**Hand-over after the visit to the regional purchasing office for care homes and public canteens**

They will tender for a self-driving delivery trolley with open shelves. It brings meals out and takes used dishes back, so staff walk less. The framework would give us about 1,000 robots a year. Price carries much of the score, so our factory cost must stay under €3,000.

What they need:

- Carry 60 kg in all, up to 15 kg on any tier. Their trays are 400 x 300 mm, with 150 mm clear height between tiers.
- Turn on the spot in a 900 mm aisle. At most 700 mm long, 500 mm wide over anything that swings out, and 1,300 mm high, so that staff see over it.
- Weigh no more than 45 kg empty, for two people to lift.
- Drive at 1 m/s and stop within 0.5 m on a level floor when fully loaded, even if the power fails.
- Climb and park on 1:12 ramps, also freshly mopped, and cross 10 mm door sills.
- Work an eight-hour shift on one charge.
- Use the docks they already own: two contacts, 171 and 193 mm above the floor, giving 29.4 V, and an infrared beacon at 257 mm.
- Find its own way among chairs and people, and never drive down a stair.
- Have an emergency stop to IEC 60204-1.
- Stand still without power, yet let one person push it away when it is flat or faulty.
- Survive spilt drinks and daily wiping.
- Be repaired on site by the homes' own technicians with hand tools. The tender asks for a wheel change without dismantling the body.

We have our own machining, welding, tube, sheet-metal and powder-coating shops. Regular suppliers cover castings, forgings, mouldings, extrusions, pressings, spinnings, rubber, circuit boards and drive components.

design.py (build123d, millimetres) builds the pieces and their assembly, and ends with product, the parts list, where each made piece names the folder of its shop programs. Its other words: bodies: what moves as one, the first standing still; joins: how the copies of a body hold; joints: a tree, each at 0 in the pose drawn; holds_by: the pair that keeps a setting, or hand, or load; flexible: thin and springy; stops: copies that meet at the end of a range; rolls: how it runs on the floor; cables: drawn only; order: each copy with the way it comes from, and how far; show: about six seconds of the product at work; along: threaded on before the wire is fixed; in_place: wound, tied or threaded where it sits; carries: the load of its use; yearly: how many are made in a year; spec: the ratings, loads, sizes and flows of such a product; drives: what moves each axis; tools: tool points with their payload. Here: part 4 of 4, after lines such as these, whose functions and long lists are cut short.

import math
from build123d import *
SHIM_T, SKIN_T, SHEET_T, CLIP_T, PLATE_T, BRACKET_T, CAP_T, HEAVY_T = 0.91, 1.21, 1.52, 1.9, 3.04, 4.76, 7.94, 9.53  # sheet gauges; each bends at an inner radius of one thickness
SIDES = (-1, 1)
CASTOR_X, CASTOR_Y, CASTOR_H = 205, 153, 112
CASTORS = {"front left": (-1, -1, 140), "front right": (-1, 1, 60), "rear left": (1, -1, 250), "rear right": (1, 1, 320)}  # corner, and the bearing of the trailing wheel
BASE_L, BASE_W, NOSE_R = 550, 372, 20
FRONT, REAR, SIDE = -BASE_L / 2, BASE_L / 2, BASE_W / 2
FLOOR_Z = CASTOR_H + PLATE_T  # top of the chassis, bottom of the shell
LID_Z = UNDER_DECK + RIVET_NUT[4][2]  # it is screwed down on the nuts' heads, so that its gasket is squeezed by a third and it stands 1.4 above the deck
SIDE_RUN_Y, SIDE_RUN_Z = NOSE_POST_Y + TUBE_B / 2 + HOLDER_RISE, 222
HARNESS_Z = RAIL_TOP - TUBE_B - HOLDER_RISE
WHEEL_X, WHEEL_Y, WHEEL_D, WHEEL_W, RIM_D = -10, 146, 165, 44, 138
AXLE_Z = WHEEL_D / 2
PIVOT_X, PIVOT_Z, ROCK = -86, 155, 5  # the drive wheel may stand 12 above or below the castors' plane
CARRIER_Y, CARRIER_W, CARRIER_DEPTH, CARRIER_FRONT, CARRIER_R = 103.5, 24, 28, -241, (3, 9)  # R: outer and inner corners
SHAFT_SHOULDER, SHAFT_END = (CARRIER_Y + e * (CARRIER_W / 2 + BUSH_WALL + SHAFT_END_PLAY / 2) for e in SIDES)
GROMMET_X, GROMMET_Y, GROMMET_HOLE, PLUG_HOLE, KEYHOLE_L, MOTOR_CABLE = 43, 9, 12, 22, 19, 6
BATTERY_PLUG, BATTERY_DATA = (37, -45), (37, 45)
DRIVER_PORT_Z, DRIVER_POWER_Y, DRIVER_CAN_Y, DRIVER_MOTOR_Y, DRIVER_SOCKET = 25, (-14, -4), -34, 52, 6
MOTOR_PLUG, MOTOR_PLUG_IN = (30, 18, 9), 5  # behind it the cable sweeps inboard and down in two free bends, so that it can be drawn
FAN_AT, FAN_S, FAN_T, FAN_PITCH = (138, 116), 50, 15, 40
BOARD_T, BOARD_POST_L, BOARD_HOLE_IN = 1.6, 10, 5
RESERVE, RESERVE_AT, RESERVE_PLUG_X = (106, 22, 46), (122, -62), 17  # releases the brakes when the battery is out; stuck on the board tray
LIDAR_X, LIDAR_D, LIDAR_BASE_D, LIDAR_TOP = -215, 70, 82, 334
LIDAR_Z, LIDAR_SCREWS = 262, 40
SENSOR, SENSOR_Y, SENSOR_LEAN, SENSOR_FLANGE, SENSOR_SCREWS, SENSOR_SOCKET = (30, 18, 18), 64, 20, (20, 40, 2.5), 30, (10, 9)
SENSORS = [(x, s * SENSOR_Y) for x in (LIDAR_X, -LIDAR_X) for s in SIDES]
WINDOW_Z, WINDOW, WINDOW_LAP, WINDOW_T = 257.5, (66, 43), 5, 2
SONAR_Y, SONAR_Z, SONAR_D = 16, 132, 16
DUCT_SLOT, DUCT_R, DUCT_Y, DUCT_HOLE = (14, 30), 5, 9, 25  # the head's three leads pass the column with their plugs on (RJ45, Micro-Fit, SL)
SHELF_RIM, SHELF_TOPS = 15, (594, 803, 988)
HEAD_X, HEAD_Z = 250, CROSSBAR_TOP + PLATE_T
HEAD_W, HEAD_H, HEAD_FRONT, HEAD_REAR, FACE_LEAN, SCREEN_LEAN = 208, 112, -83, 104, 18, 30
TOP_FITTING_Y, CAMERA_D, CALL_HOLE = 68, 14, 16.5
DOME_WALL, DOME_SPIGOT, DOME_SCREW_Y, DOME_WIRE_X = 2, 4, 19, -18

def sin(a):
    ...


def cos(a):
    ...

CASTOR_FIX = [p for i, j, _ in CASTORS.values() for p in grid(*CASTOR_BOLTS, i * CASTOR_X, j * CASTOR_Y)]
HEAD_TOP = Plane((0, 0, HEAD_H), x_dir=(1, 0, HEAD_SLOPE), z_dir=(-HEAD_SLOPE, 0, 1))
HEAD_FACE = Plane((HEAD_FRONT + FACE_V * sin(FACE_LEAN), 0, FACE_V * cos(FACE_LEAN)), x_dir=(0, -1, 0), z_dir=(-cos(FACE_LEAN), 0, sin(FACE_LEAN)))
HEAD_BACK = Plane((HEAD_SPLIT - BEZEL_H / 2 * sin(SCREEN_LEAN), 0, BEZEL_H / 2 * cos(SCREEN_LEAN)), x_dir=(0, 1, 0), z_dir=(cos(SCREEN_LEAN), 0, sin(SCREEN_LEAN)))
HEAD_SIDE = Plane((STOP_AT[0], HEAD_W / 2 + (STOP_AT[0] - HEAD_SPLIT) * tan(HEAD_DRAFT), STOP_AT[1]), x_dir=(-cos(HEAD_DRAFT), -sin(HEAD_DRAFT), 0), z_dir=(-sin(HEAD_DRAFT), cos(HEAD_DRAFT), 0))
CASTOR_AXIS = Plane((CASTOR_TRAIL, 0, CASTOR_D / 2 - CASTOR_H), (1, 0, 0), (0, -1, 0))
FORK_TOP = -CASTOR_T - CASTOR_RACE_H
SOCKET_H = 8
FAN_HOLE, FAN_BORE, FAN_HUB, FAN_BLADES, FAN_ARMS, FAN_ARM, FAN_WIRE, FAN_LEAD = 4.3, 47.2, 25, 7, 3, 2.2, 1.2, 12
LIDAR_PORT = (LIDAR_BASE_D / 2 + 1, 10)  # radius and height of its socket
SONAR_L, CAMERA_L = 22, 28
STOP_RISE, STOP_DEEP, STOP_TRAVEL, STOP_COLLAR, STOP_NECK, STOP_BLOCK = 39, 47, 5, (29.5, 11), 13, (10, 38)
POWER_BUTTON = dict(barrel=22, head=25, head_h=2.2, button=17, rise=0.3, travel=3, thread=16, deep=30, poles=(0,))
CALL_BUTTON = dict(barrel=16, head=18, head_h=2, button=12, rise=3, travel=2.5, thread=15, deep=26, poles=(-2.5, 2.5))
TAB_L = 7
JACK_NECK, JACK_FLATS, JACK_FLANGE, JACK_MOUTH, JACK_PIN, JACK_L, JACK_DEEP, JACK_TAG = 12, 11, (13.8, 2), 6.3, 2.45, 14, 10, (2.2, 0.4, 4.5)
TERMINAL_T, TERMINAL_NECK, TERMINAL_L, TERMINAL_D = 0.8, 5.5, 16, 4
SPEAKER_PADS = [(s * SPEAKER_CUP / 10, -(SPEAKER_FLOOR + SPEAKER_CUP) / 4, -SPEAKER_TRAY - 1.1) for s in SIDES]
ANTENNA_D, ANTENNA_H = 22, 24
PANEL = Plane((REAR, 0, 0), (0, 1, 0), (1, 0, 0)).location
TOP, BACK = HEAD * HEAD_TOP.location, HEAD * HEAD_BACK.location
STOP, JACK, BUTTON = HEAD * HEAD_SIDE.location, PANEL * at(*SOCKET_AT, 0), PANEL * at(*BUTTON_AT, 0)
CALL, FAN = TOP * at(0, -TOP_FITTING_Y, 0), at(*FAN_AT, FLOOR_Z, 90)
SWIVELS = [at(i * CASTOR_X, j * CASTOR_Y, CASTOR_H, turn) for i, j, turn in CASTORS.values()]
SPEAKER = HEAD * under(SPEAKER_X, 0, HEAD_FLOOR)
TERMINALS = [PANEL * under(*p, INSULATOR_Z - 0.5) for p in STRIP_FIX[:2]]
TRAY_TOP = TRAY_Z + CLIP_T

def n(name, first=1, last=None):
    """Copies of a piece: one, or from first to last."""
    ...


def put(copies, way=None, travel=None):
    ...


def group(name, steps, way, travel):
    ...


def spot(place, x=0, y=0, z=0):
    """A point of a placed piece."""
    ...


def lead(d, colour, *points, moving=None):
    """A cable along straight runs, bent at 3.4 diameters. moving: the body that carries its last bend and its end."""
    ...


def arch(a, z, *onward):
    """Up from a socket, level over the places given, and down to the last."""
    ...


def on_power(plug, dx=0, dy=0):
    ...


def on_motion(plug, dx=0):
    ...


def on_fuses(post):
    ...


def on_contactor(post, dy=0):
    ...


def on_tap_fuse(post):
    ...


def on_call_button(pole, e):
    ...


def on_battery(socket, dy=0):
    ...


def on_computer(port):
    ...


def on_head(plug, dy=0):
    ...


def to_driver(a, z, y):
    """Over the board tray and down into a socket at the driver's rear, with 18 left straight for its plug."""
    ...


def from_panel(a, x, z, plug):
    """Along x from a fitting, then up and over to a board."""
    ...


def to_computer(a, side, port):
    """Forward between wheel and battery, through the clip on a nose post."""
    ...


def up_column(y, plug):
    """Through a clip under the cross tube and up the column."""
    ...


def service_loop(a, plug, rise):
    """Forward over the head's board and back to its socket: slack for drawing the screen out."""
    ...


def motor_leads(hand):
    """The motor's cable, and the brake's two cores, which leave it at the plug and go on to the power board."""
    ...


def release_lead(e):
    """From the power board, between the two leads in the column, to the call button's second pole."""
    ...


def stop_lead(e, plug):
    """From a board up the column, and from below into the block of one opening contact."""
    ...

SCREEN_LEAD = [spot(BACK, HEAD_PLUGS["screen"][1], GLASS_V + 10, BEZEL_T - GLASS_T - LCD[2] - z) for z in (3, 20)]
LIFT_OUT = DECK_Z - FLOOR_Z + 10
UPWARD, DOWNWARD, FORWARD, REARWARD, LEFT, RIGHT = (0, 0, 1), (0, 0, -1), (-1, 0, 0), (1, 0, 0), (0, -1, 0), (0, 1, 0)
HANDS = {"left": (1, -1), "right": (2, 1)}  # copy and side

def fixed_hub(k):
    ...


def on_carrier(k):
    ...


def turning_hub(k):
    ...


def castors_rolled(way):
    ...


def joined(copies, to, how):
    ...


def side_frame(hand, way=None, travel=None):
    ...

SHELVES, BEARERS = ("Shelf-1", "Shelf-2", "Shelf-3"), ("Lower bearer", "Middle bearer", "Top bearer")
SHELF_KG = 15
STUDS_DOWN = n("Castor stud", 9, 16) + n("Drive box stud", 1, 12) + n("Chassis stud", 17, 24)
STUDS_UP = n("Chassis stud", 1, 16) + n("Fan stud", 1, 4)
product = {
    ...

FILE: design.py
    "bodies": {
        "frame": ["Chassis-1"],
        **{f"{hand} carrier": on_carrier(k) + fixed_hub(k) for hand, (k, _) in HANDS.items()},
        **{f"{hand} wheel": turning_hub(k) for hand, (k, _) in HANDS.items()},
        **{f"{corner} fork": n("Castor fork", k) + n("Castor axle", k) for k, corner in enumerate(CASTORS, 1)},
        **{f"{corner} castor wheel": n("Castor wheel", k) + n("Castor tyre", k) + n("Castor wheel cover", 2 * k - 1, 2 * k) for k, corner in enumerate(CASTORS, 1)},
        "stop button": ["Stop button head-1"],
        "power button": ["Power button-1"],
        "call button": ["Call button-1"],
        "fan rotor": ["Fan rotor-1"],
    },
    "joins": [
        *joined(n("Upright", 1, 4) + n("Nose post", 1, 2) + n("Pivot lug", 1, 2), "Chassis-1", "weld"),
        *joined(STUDS_DOWN + STUDS_UP, "Chassis-1", "press"),
        *joined(n("Cable clip", 3, 4), "Cross tube-1", "glue"),
        *[join for hand, (k, _) in HANDS.items() for join in (
            *joined(n("Upright", 2 * k - 1, 2 * k) + n("Rail pad", 2 * k - 1, 2 * k) + ["Cross tube-1"], f"Top rail {hand}-1", "weld"),
            *joined(n("Post cap", k) + n("Pivot lug", k), f"Nose post-{k}", "weld"),
            [f"Post shim-{k}", f"Post cap-{k}", "glue"],
            [f"Cable clip-{k}", f"Nose post-{k}", "glue"],
            *joined(n("Pivot bush", 2 * k - 1, 2 * k), f"Wheel carrier-{k}", "press"),
            *joined(n("Castor stud", 4 * k - 3, 4 * k), f"Castor bracket-{k}", "press"),
            *joined(n("Frame elbow", k) + n("Leg shoe", k), f"Front leg {hand}-1", "weld"),
            [f"Foot rail-{k}", f"Leg shoe-{k}", "weld"],
            *joined(n("Frame elbow", k) + n("Foot rail", k), f"Rear post {hand}-1", "weld"),
            *joined(n("Frame rivet nut", 8 * k - 7, 8 * k - 5), f"Front leg {hand}-1", "crimp"),
            *joined(n("Frame rivet nut", 8 * k - 4, 8 * k), f"Rear post {hand}-1", "crimp"),
            *joined(n("Rail plug", 3 * k - 2, 3 * k), f"Foot rail-{k}", "snap"),
            *joined(n("Stand top nut", 2 * k - 1, 2 * k), f"Lidar stand-{k}", "press"),
        )],
        *[[copy, f"Castor wheel-{k}", "press"] for k in range(1, 5) for copy in n("Castor wheel cover", 2 * k - 1, 2 * k)],
        *joined(n("Grommet", 1, 2), "Chassis-1", "snap"),
        *joined(n("Bump pad", 1, 4), "Chassis-1", "glue"),
        *[[f"Rail shim-{k}", f"Rail pad-{k}", "glue"] for k in range(1, 5)],
        *joined(n("Motor plug", 1, 2), "Motor driver-1", "press"),
        ["Battery pad-1", "Battery tray-1", "glue"],
        *joined(n("Tray nut", 1, 6) + n("Board standoff", 1, 8), "Board tray-1", "press"),
        ["Reserve battery-1", "Board tray-1", "glue"],
        *joined(["Slot floor-1", "Slot wall-1", "Nose band-1", "Deck-1"], "Shell-1", "weld"),
        *joined(["Slot ceiling-1", "Deck-1"], "Nose band-1", "weld"),
        *joined(["Slot floor-1", "Slot ceiling-1"], "Slot wall-1", "weld"),
        ["Lid ledge-1", "Deck-1", "weld"],
        *joined(n("Ledge nut", 1, 8), "Lid ledge-1", "crimp"),
        ["Lid gasket-1", "Lid ledge-1", "glue"],
        ["Lidar seal-1", "Slot floor-1", "glue"],
        *joined(n("Deck nut", 1, 2), "Deck-1", "press"),
        *joined(n("Shell nut", 1, 7), "Shell-1", "press"),
        *joined(n("Panel bottom nut", 1, 3) + n("Panel top nut", 1, 4) + n("Insulator stud", 1, 2) + n("Receiver standoff", 1, 2), "Rear panel-1", "press"),
        ["Dock window-1", "Rear panel-1", "glue"],
        ["Column foot-1", "Column-1", "weld"],
        *joined(["Column-1", "Head plate-1"] + n("End plate", 1, 2), "Crossbar-1", "weld"),
        *joined(n("Head nut", 1, 2), "Head plate-1", "press"),
        *[[copy, shelf, "weld"] for shelf, bearer in zip(SHELVES, BEARERS) for copy in n(bearer, 1, 2)],
        ["Face panel-1", "Head housing-1", "glue"],
        *joined(["Dome cap-1", "Antenna-1"], "Dome base-1", "glue"),
        *joined(n("Dome insert", 1, 2), "Dome base-1", "press"),
        *joined(n("Bezel insert", 1, 4), "Screen bezel-1", "press"),
        ["Touch screen-1", "Screen bezel-1", "glue"],
        *joined(n("Head nut", 3, 4), "Head bracket-1", "press"),
        *joined(n("Head standoff", 1, 4), "Board plate-1", "press"),
        ["Speaker gasket-1", "Head bracket-1", "glue"],
    ],
    "joints": [
        # The floor sets the carriers' angle.
        *[{"name": f"{hand} suspension", "type": "hinge", "on": "frame", "moves": f"{hand} carrier", "at": [PIVOT_X, s * CARRIER_Y, PIVOT_Z], "axis": [0, -1, 0], "range": [-ROCK, ROCK], "holds_by": "load"} for hand, (_, s) in HANDS.items()],
        *[{"name": f"{hand} wheel", "type": "hinge", "on": f"{hand} carrier", "moves": f"{hand} wheel", "at": [WHEEL_X, s * WHEEL_Y, AXLE_Z], "axis": [0, -1, 0]} for hand, (_, s) in HANDS.items()],
        *[{"name": f"{corner} swivel", "type": "hinge", "on": corner.replace("front ", "") + " carrier" if "front" in corner else "frame", "moves": f"{corner} fork", "at": list(spot(place, z=FORK_TOP)), "axis": [0, 0, 1]} for corner, place in zip(CASTORS, SWIVELS)],
        *[{"name": f"{corner} castor wheel", "type": "hinge", "on": f"{corner} fork", "moves": f"{corner} castor wheel", "at": list(spot(place * CASTOR_AXIS.location)), "axis": [sin(turn), -cos(turn), 0]} for (corner, (_, _, turn)), place in zip(CASTORS.items(), SWIVELS)],
        # The buttons' own springs, the latches of stop and power button, and the stop button's twist release aren't drawn
        {"name": "stop button", "type": "slide", "on": "frame", "moves": "stop button", "at": list(spot(STOP, z=STOP_COLLAR[1])), "axis": list(-HEAD_SIDE.z_dir), "range": [0, STOP_TRAVEL]},
        *[{"name": name, "type": "slide", "on": "frame", "moves": name, "at": list(spot(place)), "axis": list(way), "range": [0, size["travel"]]} for name, place, way, size in (("power button", BUTTON, FORWARD, POWER_BUTTON), ("call button", CALL, -HEAD_TOP.z_dir, CALL_BUTTON))],
        {"name": "fan", "type": "hinge", "on": "frame", "moves": "fan rotor", "at": [*FAN_AT, FLOOR_Z + FAN_T / 2], "axis": [0, 0, 1]},
    ],
    "stops": [{"joint": f"{hand} suspension", "at": angle, "between": [f"Wheel carrier-{k}", pad]} for hand, (k, _) in HANDS.items() for angle, pad in zip((ROCK, -ROCK), n("Bump pad", 2 * k - 1, 2 * k))],
    # The speed is the motors' (1.7 m/s); the controller keeps to 1 m/s, and to 0.5 down ramps, speeds up at 0.5 m/s2 and slows at up to 1.5.
    # Without current the two brakes give 121 N: with rolling drag they stop 100 kg from 1 m/s in 0.4 m, and alone they hold it on 5 degrees (86 N).
    # The tyres carry 41% of the weight: 165 N empty and 400 N with 60 kg on board. On a wet floor it holds 5 degrees with a friction of 0.23.
    # Fully loaded it starts over a 10 mm sill, which takes 234 N, of 272 N of grip on a dry floor and 291 N of the motors.
    # Whichever shelves are full, no castor lifts under 2 m/s2 going ahead, nor in a stop on the brakes; backing, which it does at 0.25 m/s to dock, none lifts under 1.6.
    "drives": [{"joint": f"{hand} wheel", "by": [f"Hub stator-{k}", f"Hub rotor-{k}"], "rated": 4, "peak": 12, "speed": 1200, "brake": True} for hand, (k, _) in HANDS.items()],
    "rolls": {"along": list(FORWARD), "wheels": [[f"{hand} wheel", f"Tyre-{k}"] for hand, (k, _) in HANDS.items()]},
    "tools": [{"on": on, "at": [0, 0, z], "payload_kg": SHELF_KG} for on, z in zip(("Lid-1",) + SHELVES, [LID_Z + CLIP_T] + [top - SHELF_RIM + CLIP_T for top in SHELF_TOPS])],
    "carries": [{"on": [on], "newtons": 10 * SHELF_KG} for on in ("Lid-1",) + SHELVES],
    # Rails
    #   25.9 V drives, 30 A: battery, 30 A fuse, contactor, motor driver; 4 mm2 leads. A relay on the power board first charges the driver through 22 ohm,
    #     by a thin lead that has a 2 A fuse of its own beside the contactor.
    #   25.9 V logic, 10 A: battery, 10 A fuse, power board; behind a 5 A fuse the power button switches its converters, which cut out at 22 V to leave the pack a reserve.
    #   25.9 V brake release, 3 A: a fuse of its own on the power board, ahead of power button, stop button and contactor.
    #   24 V reserve: a small pack that the power board trickle-charges at the dock. Through a diode it feeds the brake release alone, when the battery is out or cut off.
    #   12 V, 3 A: converter on the power board, for the computer (1.3 A), head board and screen (0.8 A) and fan (0.1 A).
    #   5 V, 3 A: converter on the power board, for the motion board and its sensors (0.4 A). Lidar and nose sensors take 5 V from the computer's USB.
    #   29.4 V charge, 5 A: socket and strips, each through its own fuse and blocking diodes, to the logic fuse and the battery, switched on or off.
    #     A 1.5 kohm resistor across each input bleeds off what its diodes leak.
    # Loads
    #   Hub motors, 18 A peak each: one driver channel each, by a cable with three phases, Hall sensors and encoder; its two brake cores go on to the power board.
    #   Brakes, 24 V, each 24 W for 0.2 s to pull in and then 3 W by its own economiser: the power board holds them open, through the stop button, while the contactor is switched on.
    #   Brake release: while the call button on the head is held, its second pole opens both brakes and the robot can be pushed, whether it is stopped, off, flat or faulty.
    #     Diodes keep this feed from the contactor; let go, the brakes close. Pressed on a run, the first pole asks for a halt.
    #   Motor driver: CAN from the motion board. Battery gauge and thermistor: serial line to the motion board.
    #   Stop button: one opening contact feeds the contactor's coil and the precharge, and cuts both at once; the other is an input of the motion board.
    #   Contactor: the motion board switches its coil's return, reads its output to find a weld, and after a stop leaves it open until a reset at the screen.
    #   Charge socket and strips: the motion board reads the voltage on each, and doesn't drive while the charger is plugged in.
    #   Ultrasonic sensors and dock receiver: inputs of the motion board, which reports to the computer by USB.
    #   Lidar and nose sensors: USB to the computer. Tail sensors: USB to a hub on the motion board, which passes them on. Fan: 12 V plug of the power board.
    #   Head board: 12 V and Ethernet up the column; it serves screen, speaker, call button, ceiling camera and antenna.
    # Each lead to the power board has a plug of its own family, so that none fits another's socket; only the two brakes are alike, and the two 12 V feeds.
    # A cable of several cores is drawn as one, and but for the motors' ends in its socket without its plug
    "cables": [
        lead(4, "red", *arch(on_battery(BATTERY_PLUG, -4), 276, on_fuses("plus"))),
        lead(4, "black", *arch(on_battery(BATTERY_PLUG, 4), 276, on_fuses("minus"))),
        lead(4, "red", *arch(on_fuses("drives"), 244, on_contactor("in"))),
        lead(4, "red", *to_driver(on_contactor("out", -2.1), 244, DRIVER_POWER_Y[0])),
        lead(4, "black", *to_driver(on_fuses("return"), 254, DRIVER_POWER_Y[1])),
        *[cable for hand in HANDS for cable in motor_leads(hand)],
        lead(5, "black", *arch(on_fuses("logic"), 228, on_power("battery"))),
        lead(3.5, "grey", *arch(on_power("contactor"), 264, on_contactor("coil"))),
        lead(4, "red", *arch(on_contactor("out", 2.1), 242, on_tap_fuse("in"))),
        lead(1.5, "red", *arch(on_tap_fuse("out"), 214, on_power("precharge"))),
        lead(4.5, "grey", *arch(on_power("motion"), 272, on_motion("power"))),
        *[stop_lead(e, plug) for e, plug in zip(SIDES, (on_power("stop"), on_motion("stop")))],
        lead(3, "red", *arch((RESERVE_AT[0] + RESERVE_PLUG_X, RESERVE_AT[1], TRAY_TOP + RESERVE[2] + SOCKET_H - 1), 290, on_power("reserve"))),
        *[lead(2.4, colour, end, *from_panel((end[0], 60 + 2 * e, end[2]), 232 - 6 * e, 222 - 4 * e, on_power("strips", dy=2.75 * e))) for e, colour, place in zip(SIDES, ("red", "black"), TERMINALS[::-1]) for end in [spot(place, TERMINAL_NECK + 4, 0, TERMINAL_D / 2)]],
        *[lead(2.4, colour, *from_panel(spot(JACK, 0, -2 - 2 * e, -JACK_L - JACK_TAG[2]), 232 - 6 * e, 222 - 4 * e, on_power("socket", dy=2.54 * e))) for e, colour in zip(SIDES, ("red", "black"))],
        *[lead(2, "blue", *from_panel(spot(BUTTON, e * POWER_BUTTON["barrel"] / 4, 0, -POWER_BUTTON["deep"] - TAB_L), 226, 218, on_power("button", dy=2 * e))) for e in SIDES],
        *[lead(FAN_WIRE, colour, *from_panel(spot(FAN, e * FAN_WIRE / 2, -FAN_S / 2 - FAN_LEAD, FAN_WIRE / 2), 187, 206, on_power("fan", dy=e))) for e, colour in zip(SIDES, ("red", "black"))],
        lead(5, "black", *to_computer(on_power("computer"), 1, "power")),
        lead(4, "grey", *to_computer(on_motion("computer"), -1, "motion")),
        lead(4, "black", (LIDAR_X + LIDAR_PORT[0], 0, LIDAR_Z + LIDAR_PORT[1]), (-157, 0, LIDAR_Z + LIDAR_PORT[1]), (-157, 0, 240), (*on_computer("lidar")[:2], 190), on_computer("lidar")),
        *[lead(3.5, "black", *arch((*SENSORS[k - 1], CASTOR_H + SENSOR_SOCKET[1] - 1), 180, on_computer(f"floor {hand}"))) for hand, (k, _) in HANDS.items()],
        *[lead(3.5, "black", *arch((*SENSORS[k + 1], CASTOR_H + SENSOR_SOCKET[1] - 1), 200, *[(190, -70)] * (k == 2), on_motion(f"tail {hand}"))) for hand, (k, _) in HANDS.items()],
        lead(3.5, "grey", *to_driver(on_motion("driver"), 234, DRIVER_CAN_Y)),
        lead(3.5, "grey", *arch(on_battery(BATTERY_DATA), 284, on_motion("battery"))),
        lead(3.5, "grey", spot(PANEL, -30, WINDOW_Z, -BOARD_POST_L - BOARD_T - SOCKET_H), (222, -30, WINDOW_Z), (*on_motion("dock")[:2], WINDOW_Z), on_motion("dock")),
        *[lead(3, "grey", (REAR - SONAR_L, s * SONAR_Y, SONAR_Z), (237 - 4 * s, s * SONAR_Y, SONAR_Z), (237 - 4 * s, 5 * s - 128, SONAR_Z), *arch((190, 5 * s - 128, SONAR_Z), 214 - 5 * s, on_motion(f"sonar {hand}"))) for hand, (_, s) in HANDS.items()],
        lead(5, "blue", on_computer("head"), (*on_computer("head")[:2], SIDE_RUN_Z), *up_column(-DUCT_Y, on_head("data"))),
        lead(5, "black", on_power("head"), (*on_power("head")[:2], HARNESS_Z), *up_column(DUCT_Y, on_head("power"))),
        lead(2, "white", *SCREEN_LEAD, *service_loop(SCREEN_LEAD[1], on_head("screen"), 36)[1:]),
        *[lead(1.5, colour, start, *service_loop(start, on_head("speaker", 2 * e), 38 + 2 * e)) for e, colour, pad in zip(SIDES, ("red", "black"), SPEAKER_PADS) for start in [spot(SPEAKER, *pad)]],
        *[lead(1.5, "blue", *arch(on_call_button(1, e), HEAD_Z + 66 + e, on_head("button", 2 * e))) for e in SIDES],
        *map(release_lead, SIDES),
        lead(3.5, "black", *arch(spot(TOP, 0, TOP_FITTING_Y, -CAMERA_L), HEAD_Z + 66, on_head("camera"))),
        lead(1.2, "black", spot(TOP, -ANTENNA_D / 2, 0, DOME_WALL + 2), *arch(spot(TOP, DOME_WIRE_X, 0, DOME_WALL + 2), HEAD_Z + 74, on_head("antenna"))),
    ],
    "order": [
        put(["Chassis-1"]),
        put(STUDS_DOWN, UPWARD, 20),
        put(STUDS_UP, DOWNWARD, 30),
        put(n("Upright", 1, 4) + n("Nose post", 1, 2), UPWARD, 20),
        put(n("Post cap", 1, 2) + n("Pivot lug", 1, 2), UPWARD, 10),
        put(["Top rail left-1", "Top rail right-1"], UPWARD, 20),
        put(["Cross tube-1"], UPWARD, 30),
        put(n("Rail pad", 1, 4), UPWARD, 10),
        put(n("Rail shim", 1, 4) + n("Post shim", 1, 2), UPWARD, 10),
        *[put(n("Cable clip", k), (0, s, 0), 15) for k, s in HANDS.values()],
        put(n("Cable clip", 3, 4), DOWNWARD, 15),
        put(n("Bump pad", 1, 4), UPWARD, 15),
        *[step for hand, (k, _) in HANDS.items() for step in group(f"{hand} stand", [put(n("Lidar stand", k)), put(n("Stand top nut", 2 * k - 1, 2 * k), UPWARD, 8)], UPWARD, 20)],
        put(n("Stand foot nut", 1, 4), UPWARD, 15),
        put(["Pivot shaft-1"], RIGHT, 2 * SHAFT_END),
        put(n("Shaft screw", 1, 2), UPWARD, 20),
        *[step for hand, (k, s) in HANDS.items() for step in (
            {"group": f"{hand} carrier", "steps": [put(n("Wheel carrier", k)), put(n("Pivot bush", 2 * k - 1), (0, -s, 0), 15), put(n("Pivot bush", 2 * k), (0, s, 0), 15)]},
            {"put": [f"@{hand} carrier"], "path": [[0, s * (CARRIER_W + 4), 0], [0, 0, 100]]},
            put(n("Wheel arch", k), UPWARD, 60),
            put(n("Arch nut", 2 * k - 1, 2 * k), UPWARD, 15),
            put(n("Pivot washer", k), (0, s, 0), 10),
            put(n("Pivot screw", k), (0, s, 0), 20),
            *group(f"{hand} bracket", [put(n("Castor bracket", k)), put(n("Castor stud", 4 * k - 3, 4 * k), UPWARD, 20)], (0, s, 0), 30),
            put(n("Bracket screw", 2 * k - 1, 2 * k), (0, s, 0), 25),
            put(fixed_hub(k) + turning_hub(k), DOWNWARD, 110),
            put(n("Axle cap", k), DOWNWARD, 30),
            put(n("Axle cap screw", 2 * k - 1, 2 * k), DOWNWARD, 30),
        )],
        *[{"put": n("Grommet", k), "path": [[0, s * KEYHOLE_L, 0], [0, 0, 20]]} for k, s in HANDS.values()],
        {"put": n("Cable tie", 1, 2), "in_place": "tied"},
        put(["Drive tray-1"], DOWNWARD, 80),
        put(n("Wheel guard", 1, 2), DOWNWARD, 120),
        put(n("Drive box nut", 1, 12), DOWNWARD, 15),
        put(n("Floor sensor", 1, 4), DOWNWARD, 15),
        put(n("Floor sensor nut", 1, 8), DOWNWARD, 20),
        *[put([f"Castor {part}-{k}" for part in ("plate", "fork", "axle", "wheel", "tyre")] + n("Castor wheel cover", 2 * k - 1, 2 * k), DOWNWARD, 20) for k in range(1, 5)],
        *[{"put": [f"Castor nut-{k}" for k, (x, _) in enumerate(CASTOR_FIX, 1) if (abs(x) > CASTOR_X) == outer and x * e > 0], "path": [[0, 0, -11], [30 * (e if outer else -e), 0, 0]]} for e in SIDES for outer in (True, False)],
        *group("shell", [
            put(["Shell-1"]),
            put(n("Shell nut", 1, 7), UPWARD, 10),
            put(["Slot floor-1"], UPWARD, 100),
            put(["Slot wall-1"], UPWARD, 100),
            put(["Slot ceiling-1"], UPWARD, 50),
            put(["Nose band-1"], UPWARD, 50),
            *group("deck", [
                put(["Deck-1"]),
                put(n("Deck nut", 1, 2) + ["Lid ledge-1"], DOWNWARD, 10),
            ], UPWARD, 20),
            put(n("Ledge nut", 1, 8) + ["Lid gasket-1"], UPWARD, 20),
            put(["Lidar seal-1"], DOWNWARD, 180),
        ], UPWARD, 270),
        *group("rear panel", [
            put(["Rear panel-1"]),
            put(n("Panel bottom nut", 1, 3), UPWARD, 10),
            put(n("Panel top nut", 1, 4), DOWNWARD, 10),
            put(n("Insulator stud", 1, 2) + n("Receiver standoff", 1, 2), REARWARD, 20),
            put(["Dock window-1"], FORWARD, 30),
            *group("strips", [
                put(["Strip insulator-1"]),
                put(n("Charge strip", 1, 2), REARWARD, 15),
                put(n("Strip spacer", 1, 4), FORWARD, 10),
                put(n("Strip washer", 1, 4), FORWARD, 10),
                *[put(n("Ring terminal", k) + n("Terminal sleeve", k), FORWARD, 10) for k in (1, 2)],
                put(n("Strip screw", 1, 4), FORWARD, 15),
            ], FORWARD, 30),
            put(n("Insulator nut", 1, 2) + ["Dock receiver-1"], FORWARD, 20),
            put(n("Receiver screw", 1, 2), FORWARD, 15),
            put(n("Ultrasonic sensor", 1, 2), REARWARD, 45),
            put(["Charge socket-1", "Charge socket contacts-1"], REARWARD, 45),
            put(["Power button body-1", "Power button-1"], REARWARD, 45),
            put(n("Ultrasonic sensor nut", 1, 2) + ["Charge socket nut-1", "Power button nut-1"], FORWARD, 45),
        ], REARWARD, 100),
        put(n("Shell washer", 1, 10), DOWNWARD, 10),
        put(n("Shell screw", 1, 10), DOWNWARD, 15),
        {"put": n("Nose washer", 1, 2), "path": [[0, 0, 10], [20, 0, 0], [0, 0, 85]]},
        put(n("Nose screw", 1, 2), UPWARD, 95),
        # All that is in the base goes in, and comes out again, through the lid's opening.
        {"group": "lidar", "steps": [put(["Lidar plate-1"]), put(["Lidar-1"], UPWARD, 15), put(n("Lidar screw", 1, 4), DOWNWARD, 15)]},
        {"put": ["@lidar"], "path": [[0, 0, -52], [125, 0, 0], [0, 0, 180]]},
        put(n("Lidar plate screw", 1, 4), DOWNWARD, 165),
        {"put": ["Computer-1"], "path": [[0, 0, 60], [110, 0, 0], [0, 0, LIFT_OUT - 60]]},
        put(n("Computer screw", 1, 4), DOWNWARD, 15),
        {"put": ["Motor driver-1"], "path": [[0, 0, 12], [-20, 0, 0], [0, 0, LIFT_OUT]]},
        put(["Fan-1", "Fan rotor-1", "Fan leads-1"], UPWARD, LIFT_OUT),
        put(n("Driver nut", 1, 4) + n("Fan nut", 1, 4), UPWARD, LIFT_OUT),
        {"put": n("Motor plug", 1, 2), "path": [[-MOTOR_PLUG_IN - 3, 0, 0], [0, 0, LIFT_OUT]]},
        {"group": "board tray", "steps": [
            put(["Board tray-1"]),
            put(n("Tray nut", 1, 6) + n("Board standoff", 1, 8) + n("Tray post", 1, 4), DOWNWARD, 15),
            put(n("Tray screw", 5, 8), UPWARD, 15),
        ]},
        {"put": ["@board tray"], "path": [[0, 0, 2], [-10, 0, 0], [0, 0, LIFT_OUT]]},
        put(n("Tray screw", 1, 4), DOWNWARD, 15),
        put(["Power board-1", "Motion board-1", "Fuse block-1", "Contactor-1", "Precharge fuse-1"], UPWARD, LIFT_OUT),
        put(n("Board screw", 1, 8) + n("Switchgear screw", 1, 6), UPWARD, LIFT_OUT),
        put(["Reserve battery-1"], UPWARD, LIFT_OUT),
        *[put([copy], UPWARD, LIFT_OUT) for copy in ("Battery tray-1", "Battery pad-1", "Battery-1", "Battery strap-1")],
        put(n("Strap nut", 1, 4), UPWARD, LIFT_OUT),
        put(["Lid-1"], UPWARD, 10),
        put(n("Lid screw", 1, 8), UPWARD, 15),
        # The rack is stacked on its left frame and screwed together before it is bolted down, so nothing is slid in between fixed frames.
        *group("rack", [
            *side_frame("left"),
            *[step for shelf, bearer in zip(SHELVES, BEARERS) for step in group(shelf.lower(), [put([shelf]), *[put(n(bearer, k), (0, s, 0), 10) for k, s in HANDS.values()]], RIGHT, 20)],
            put(n("Shelf screw", 1, 6), RIGHT, 25),
            *group("spine", [
                put(["Column-1"]),
                put(["Column foot-1"], DOWNWARD, 10),
                put(["Crossbar-1"], UPWARD, 10),
                *[put(n("End plate", k), (0, s, 0), 10) for k, s in HANDS.values()],
                put(["Head plate-1"], UPWARD, 10),
                put(n("Head nut", 1, 2), DOWNWARD, 10),
            ], RIGHT, BASE_W),
            put(n("Crossbar screw", 1, 2), RIGHT, 25),
            *side_frame("right", RIGHT, 20),
            put(n("Shelf screw", 7, 12) + n("Crossbar screw", 3, 4), LEFT, 25),
        ], UPWARD, 20),
        put(n("Frame screw", 1, 6), UPWARD, 55),
        put(n("Rail plug", 1, 6) + n("Column screw", 1, 4), UPWARD, 15),
        *group("head", [
            put(["Head housing-1"]),
            put(["Face panel-1"], HEAD_FACE.z_dir, 10),
            *group("dome", [
                put(["Dome base-1"]),
                put(n("Dome insert", 1, 2), HEAD_TOP.z_dir, 20),
                put(["Antenna-1"], HEAD_TOP.z_dir, 20),
                put(["Dome cap-1"], HEAD_TOP.z_dir, 25),
            ], HEAD_TOP.z_dir, 10),
            put(n("Dome screw", 1, 2), -HEAD_TOP.z_dir, 40),
        ], UPWARD, 60),
        *group("head board", [
            put(["Board plate-1"]),
            put(n("Head standoff", 1, 4), DOWNWARD, 15),
            put(["Head board-1"], UPWARD, 10),
            put(n("Head board screw", 1, 4), UPWARD, 10),
        ], REARWARD, 180),
        put(n("Head screw", 1, 2), UPWARD, HEAD_H + 15),
        put(["Ceiling camera-1"], HEAD_TOP.z_dir, 40),
        put(["Call button body-1", "Call button-1"], HEAD_TOP.z_dir, 40),
        put(["Ceiling camera nut-1", "Call button nut-1"], -HEAD_TOP.z_dir, 40),
        put(["Stop button body-1", "Stop button head-1"], HEAD_SIDE.z_dir, 60),
        # Both come in through the open back, the contacts under the camera.
        {"put": ["Stop button nut-1"], "path": [list(HEAD_SIDE.z_dir * -15), [180, 0, 0]]},
        {"put": ["Stop button contacts-1"], "path": [list(HEAD_SIDE.z_dir * -5), [0, 0, -20], [180, 0, 0]]},
        # The leads are drawn up the column and plugged in through the open back, which the screen then shuts.
        *group("screen", [
            put(["Head bracket-1"]),
            put(n("Head nut", 3, 4), UPWARD, 8),
            put(["Speaker-1", "Speaker cone-1", "Speaker gasket-1", "Speaker terminals-1"], UPWARD, 8),
            *group("bezel", [put(["Screen bezel-1"]), put(n("Bezel insert", 1, 4), -HEAD_BACK.z_dir, 10), put(["Touch screen-1"], HEAD_BACK.z_dir, 15)], HEAD_BACK.z_dir, 15),
            put(n("Bezel screw", 1, 4), -HEAD_BACK.z_dir, 10),
        ], REARWARD, 80),
        put(n("Head screw", 3, 4), DOWNWARD, 15),
    ],
    "show": [
        {"move": {"roll": 60, **{f"{corner} swivel": -turn if turn < 180 else 360 - turn for corner, (_, _, turn) in CASTORS.items()}}, "seconds": 1},
        {"move": {"roll": 760, "fan": 1440, **castors_rolled(700)}, "seconds": 2.6},
        {"move": {"stop button": STOP_TRAVEL}, "seconds": 0.5},
        {"move": {"call button": CALL_BUTTON["travel"]}, "seconds": 0.4},
        {"move": {"roll": 910, **castors_rolled(850)}, "seconds": 1},
        {"move": {"call button": 0, "stop button": 0}, "seconds": 0.5},
    ],
    "spec": {"size": [None, None, 1150], "grams": 40000, "volts": 25.9, "watts": 53, "run_hours": 8},
}
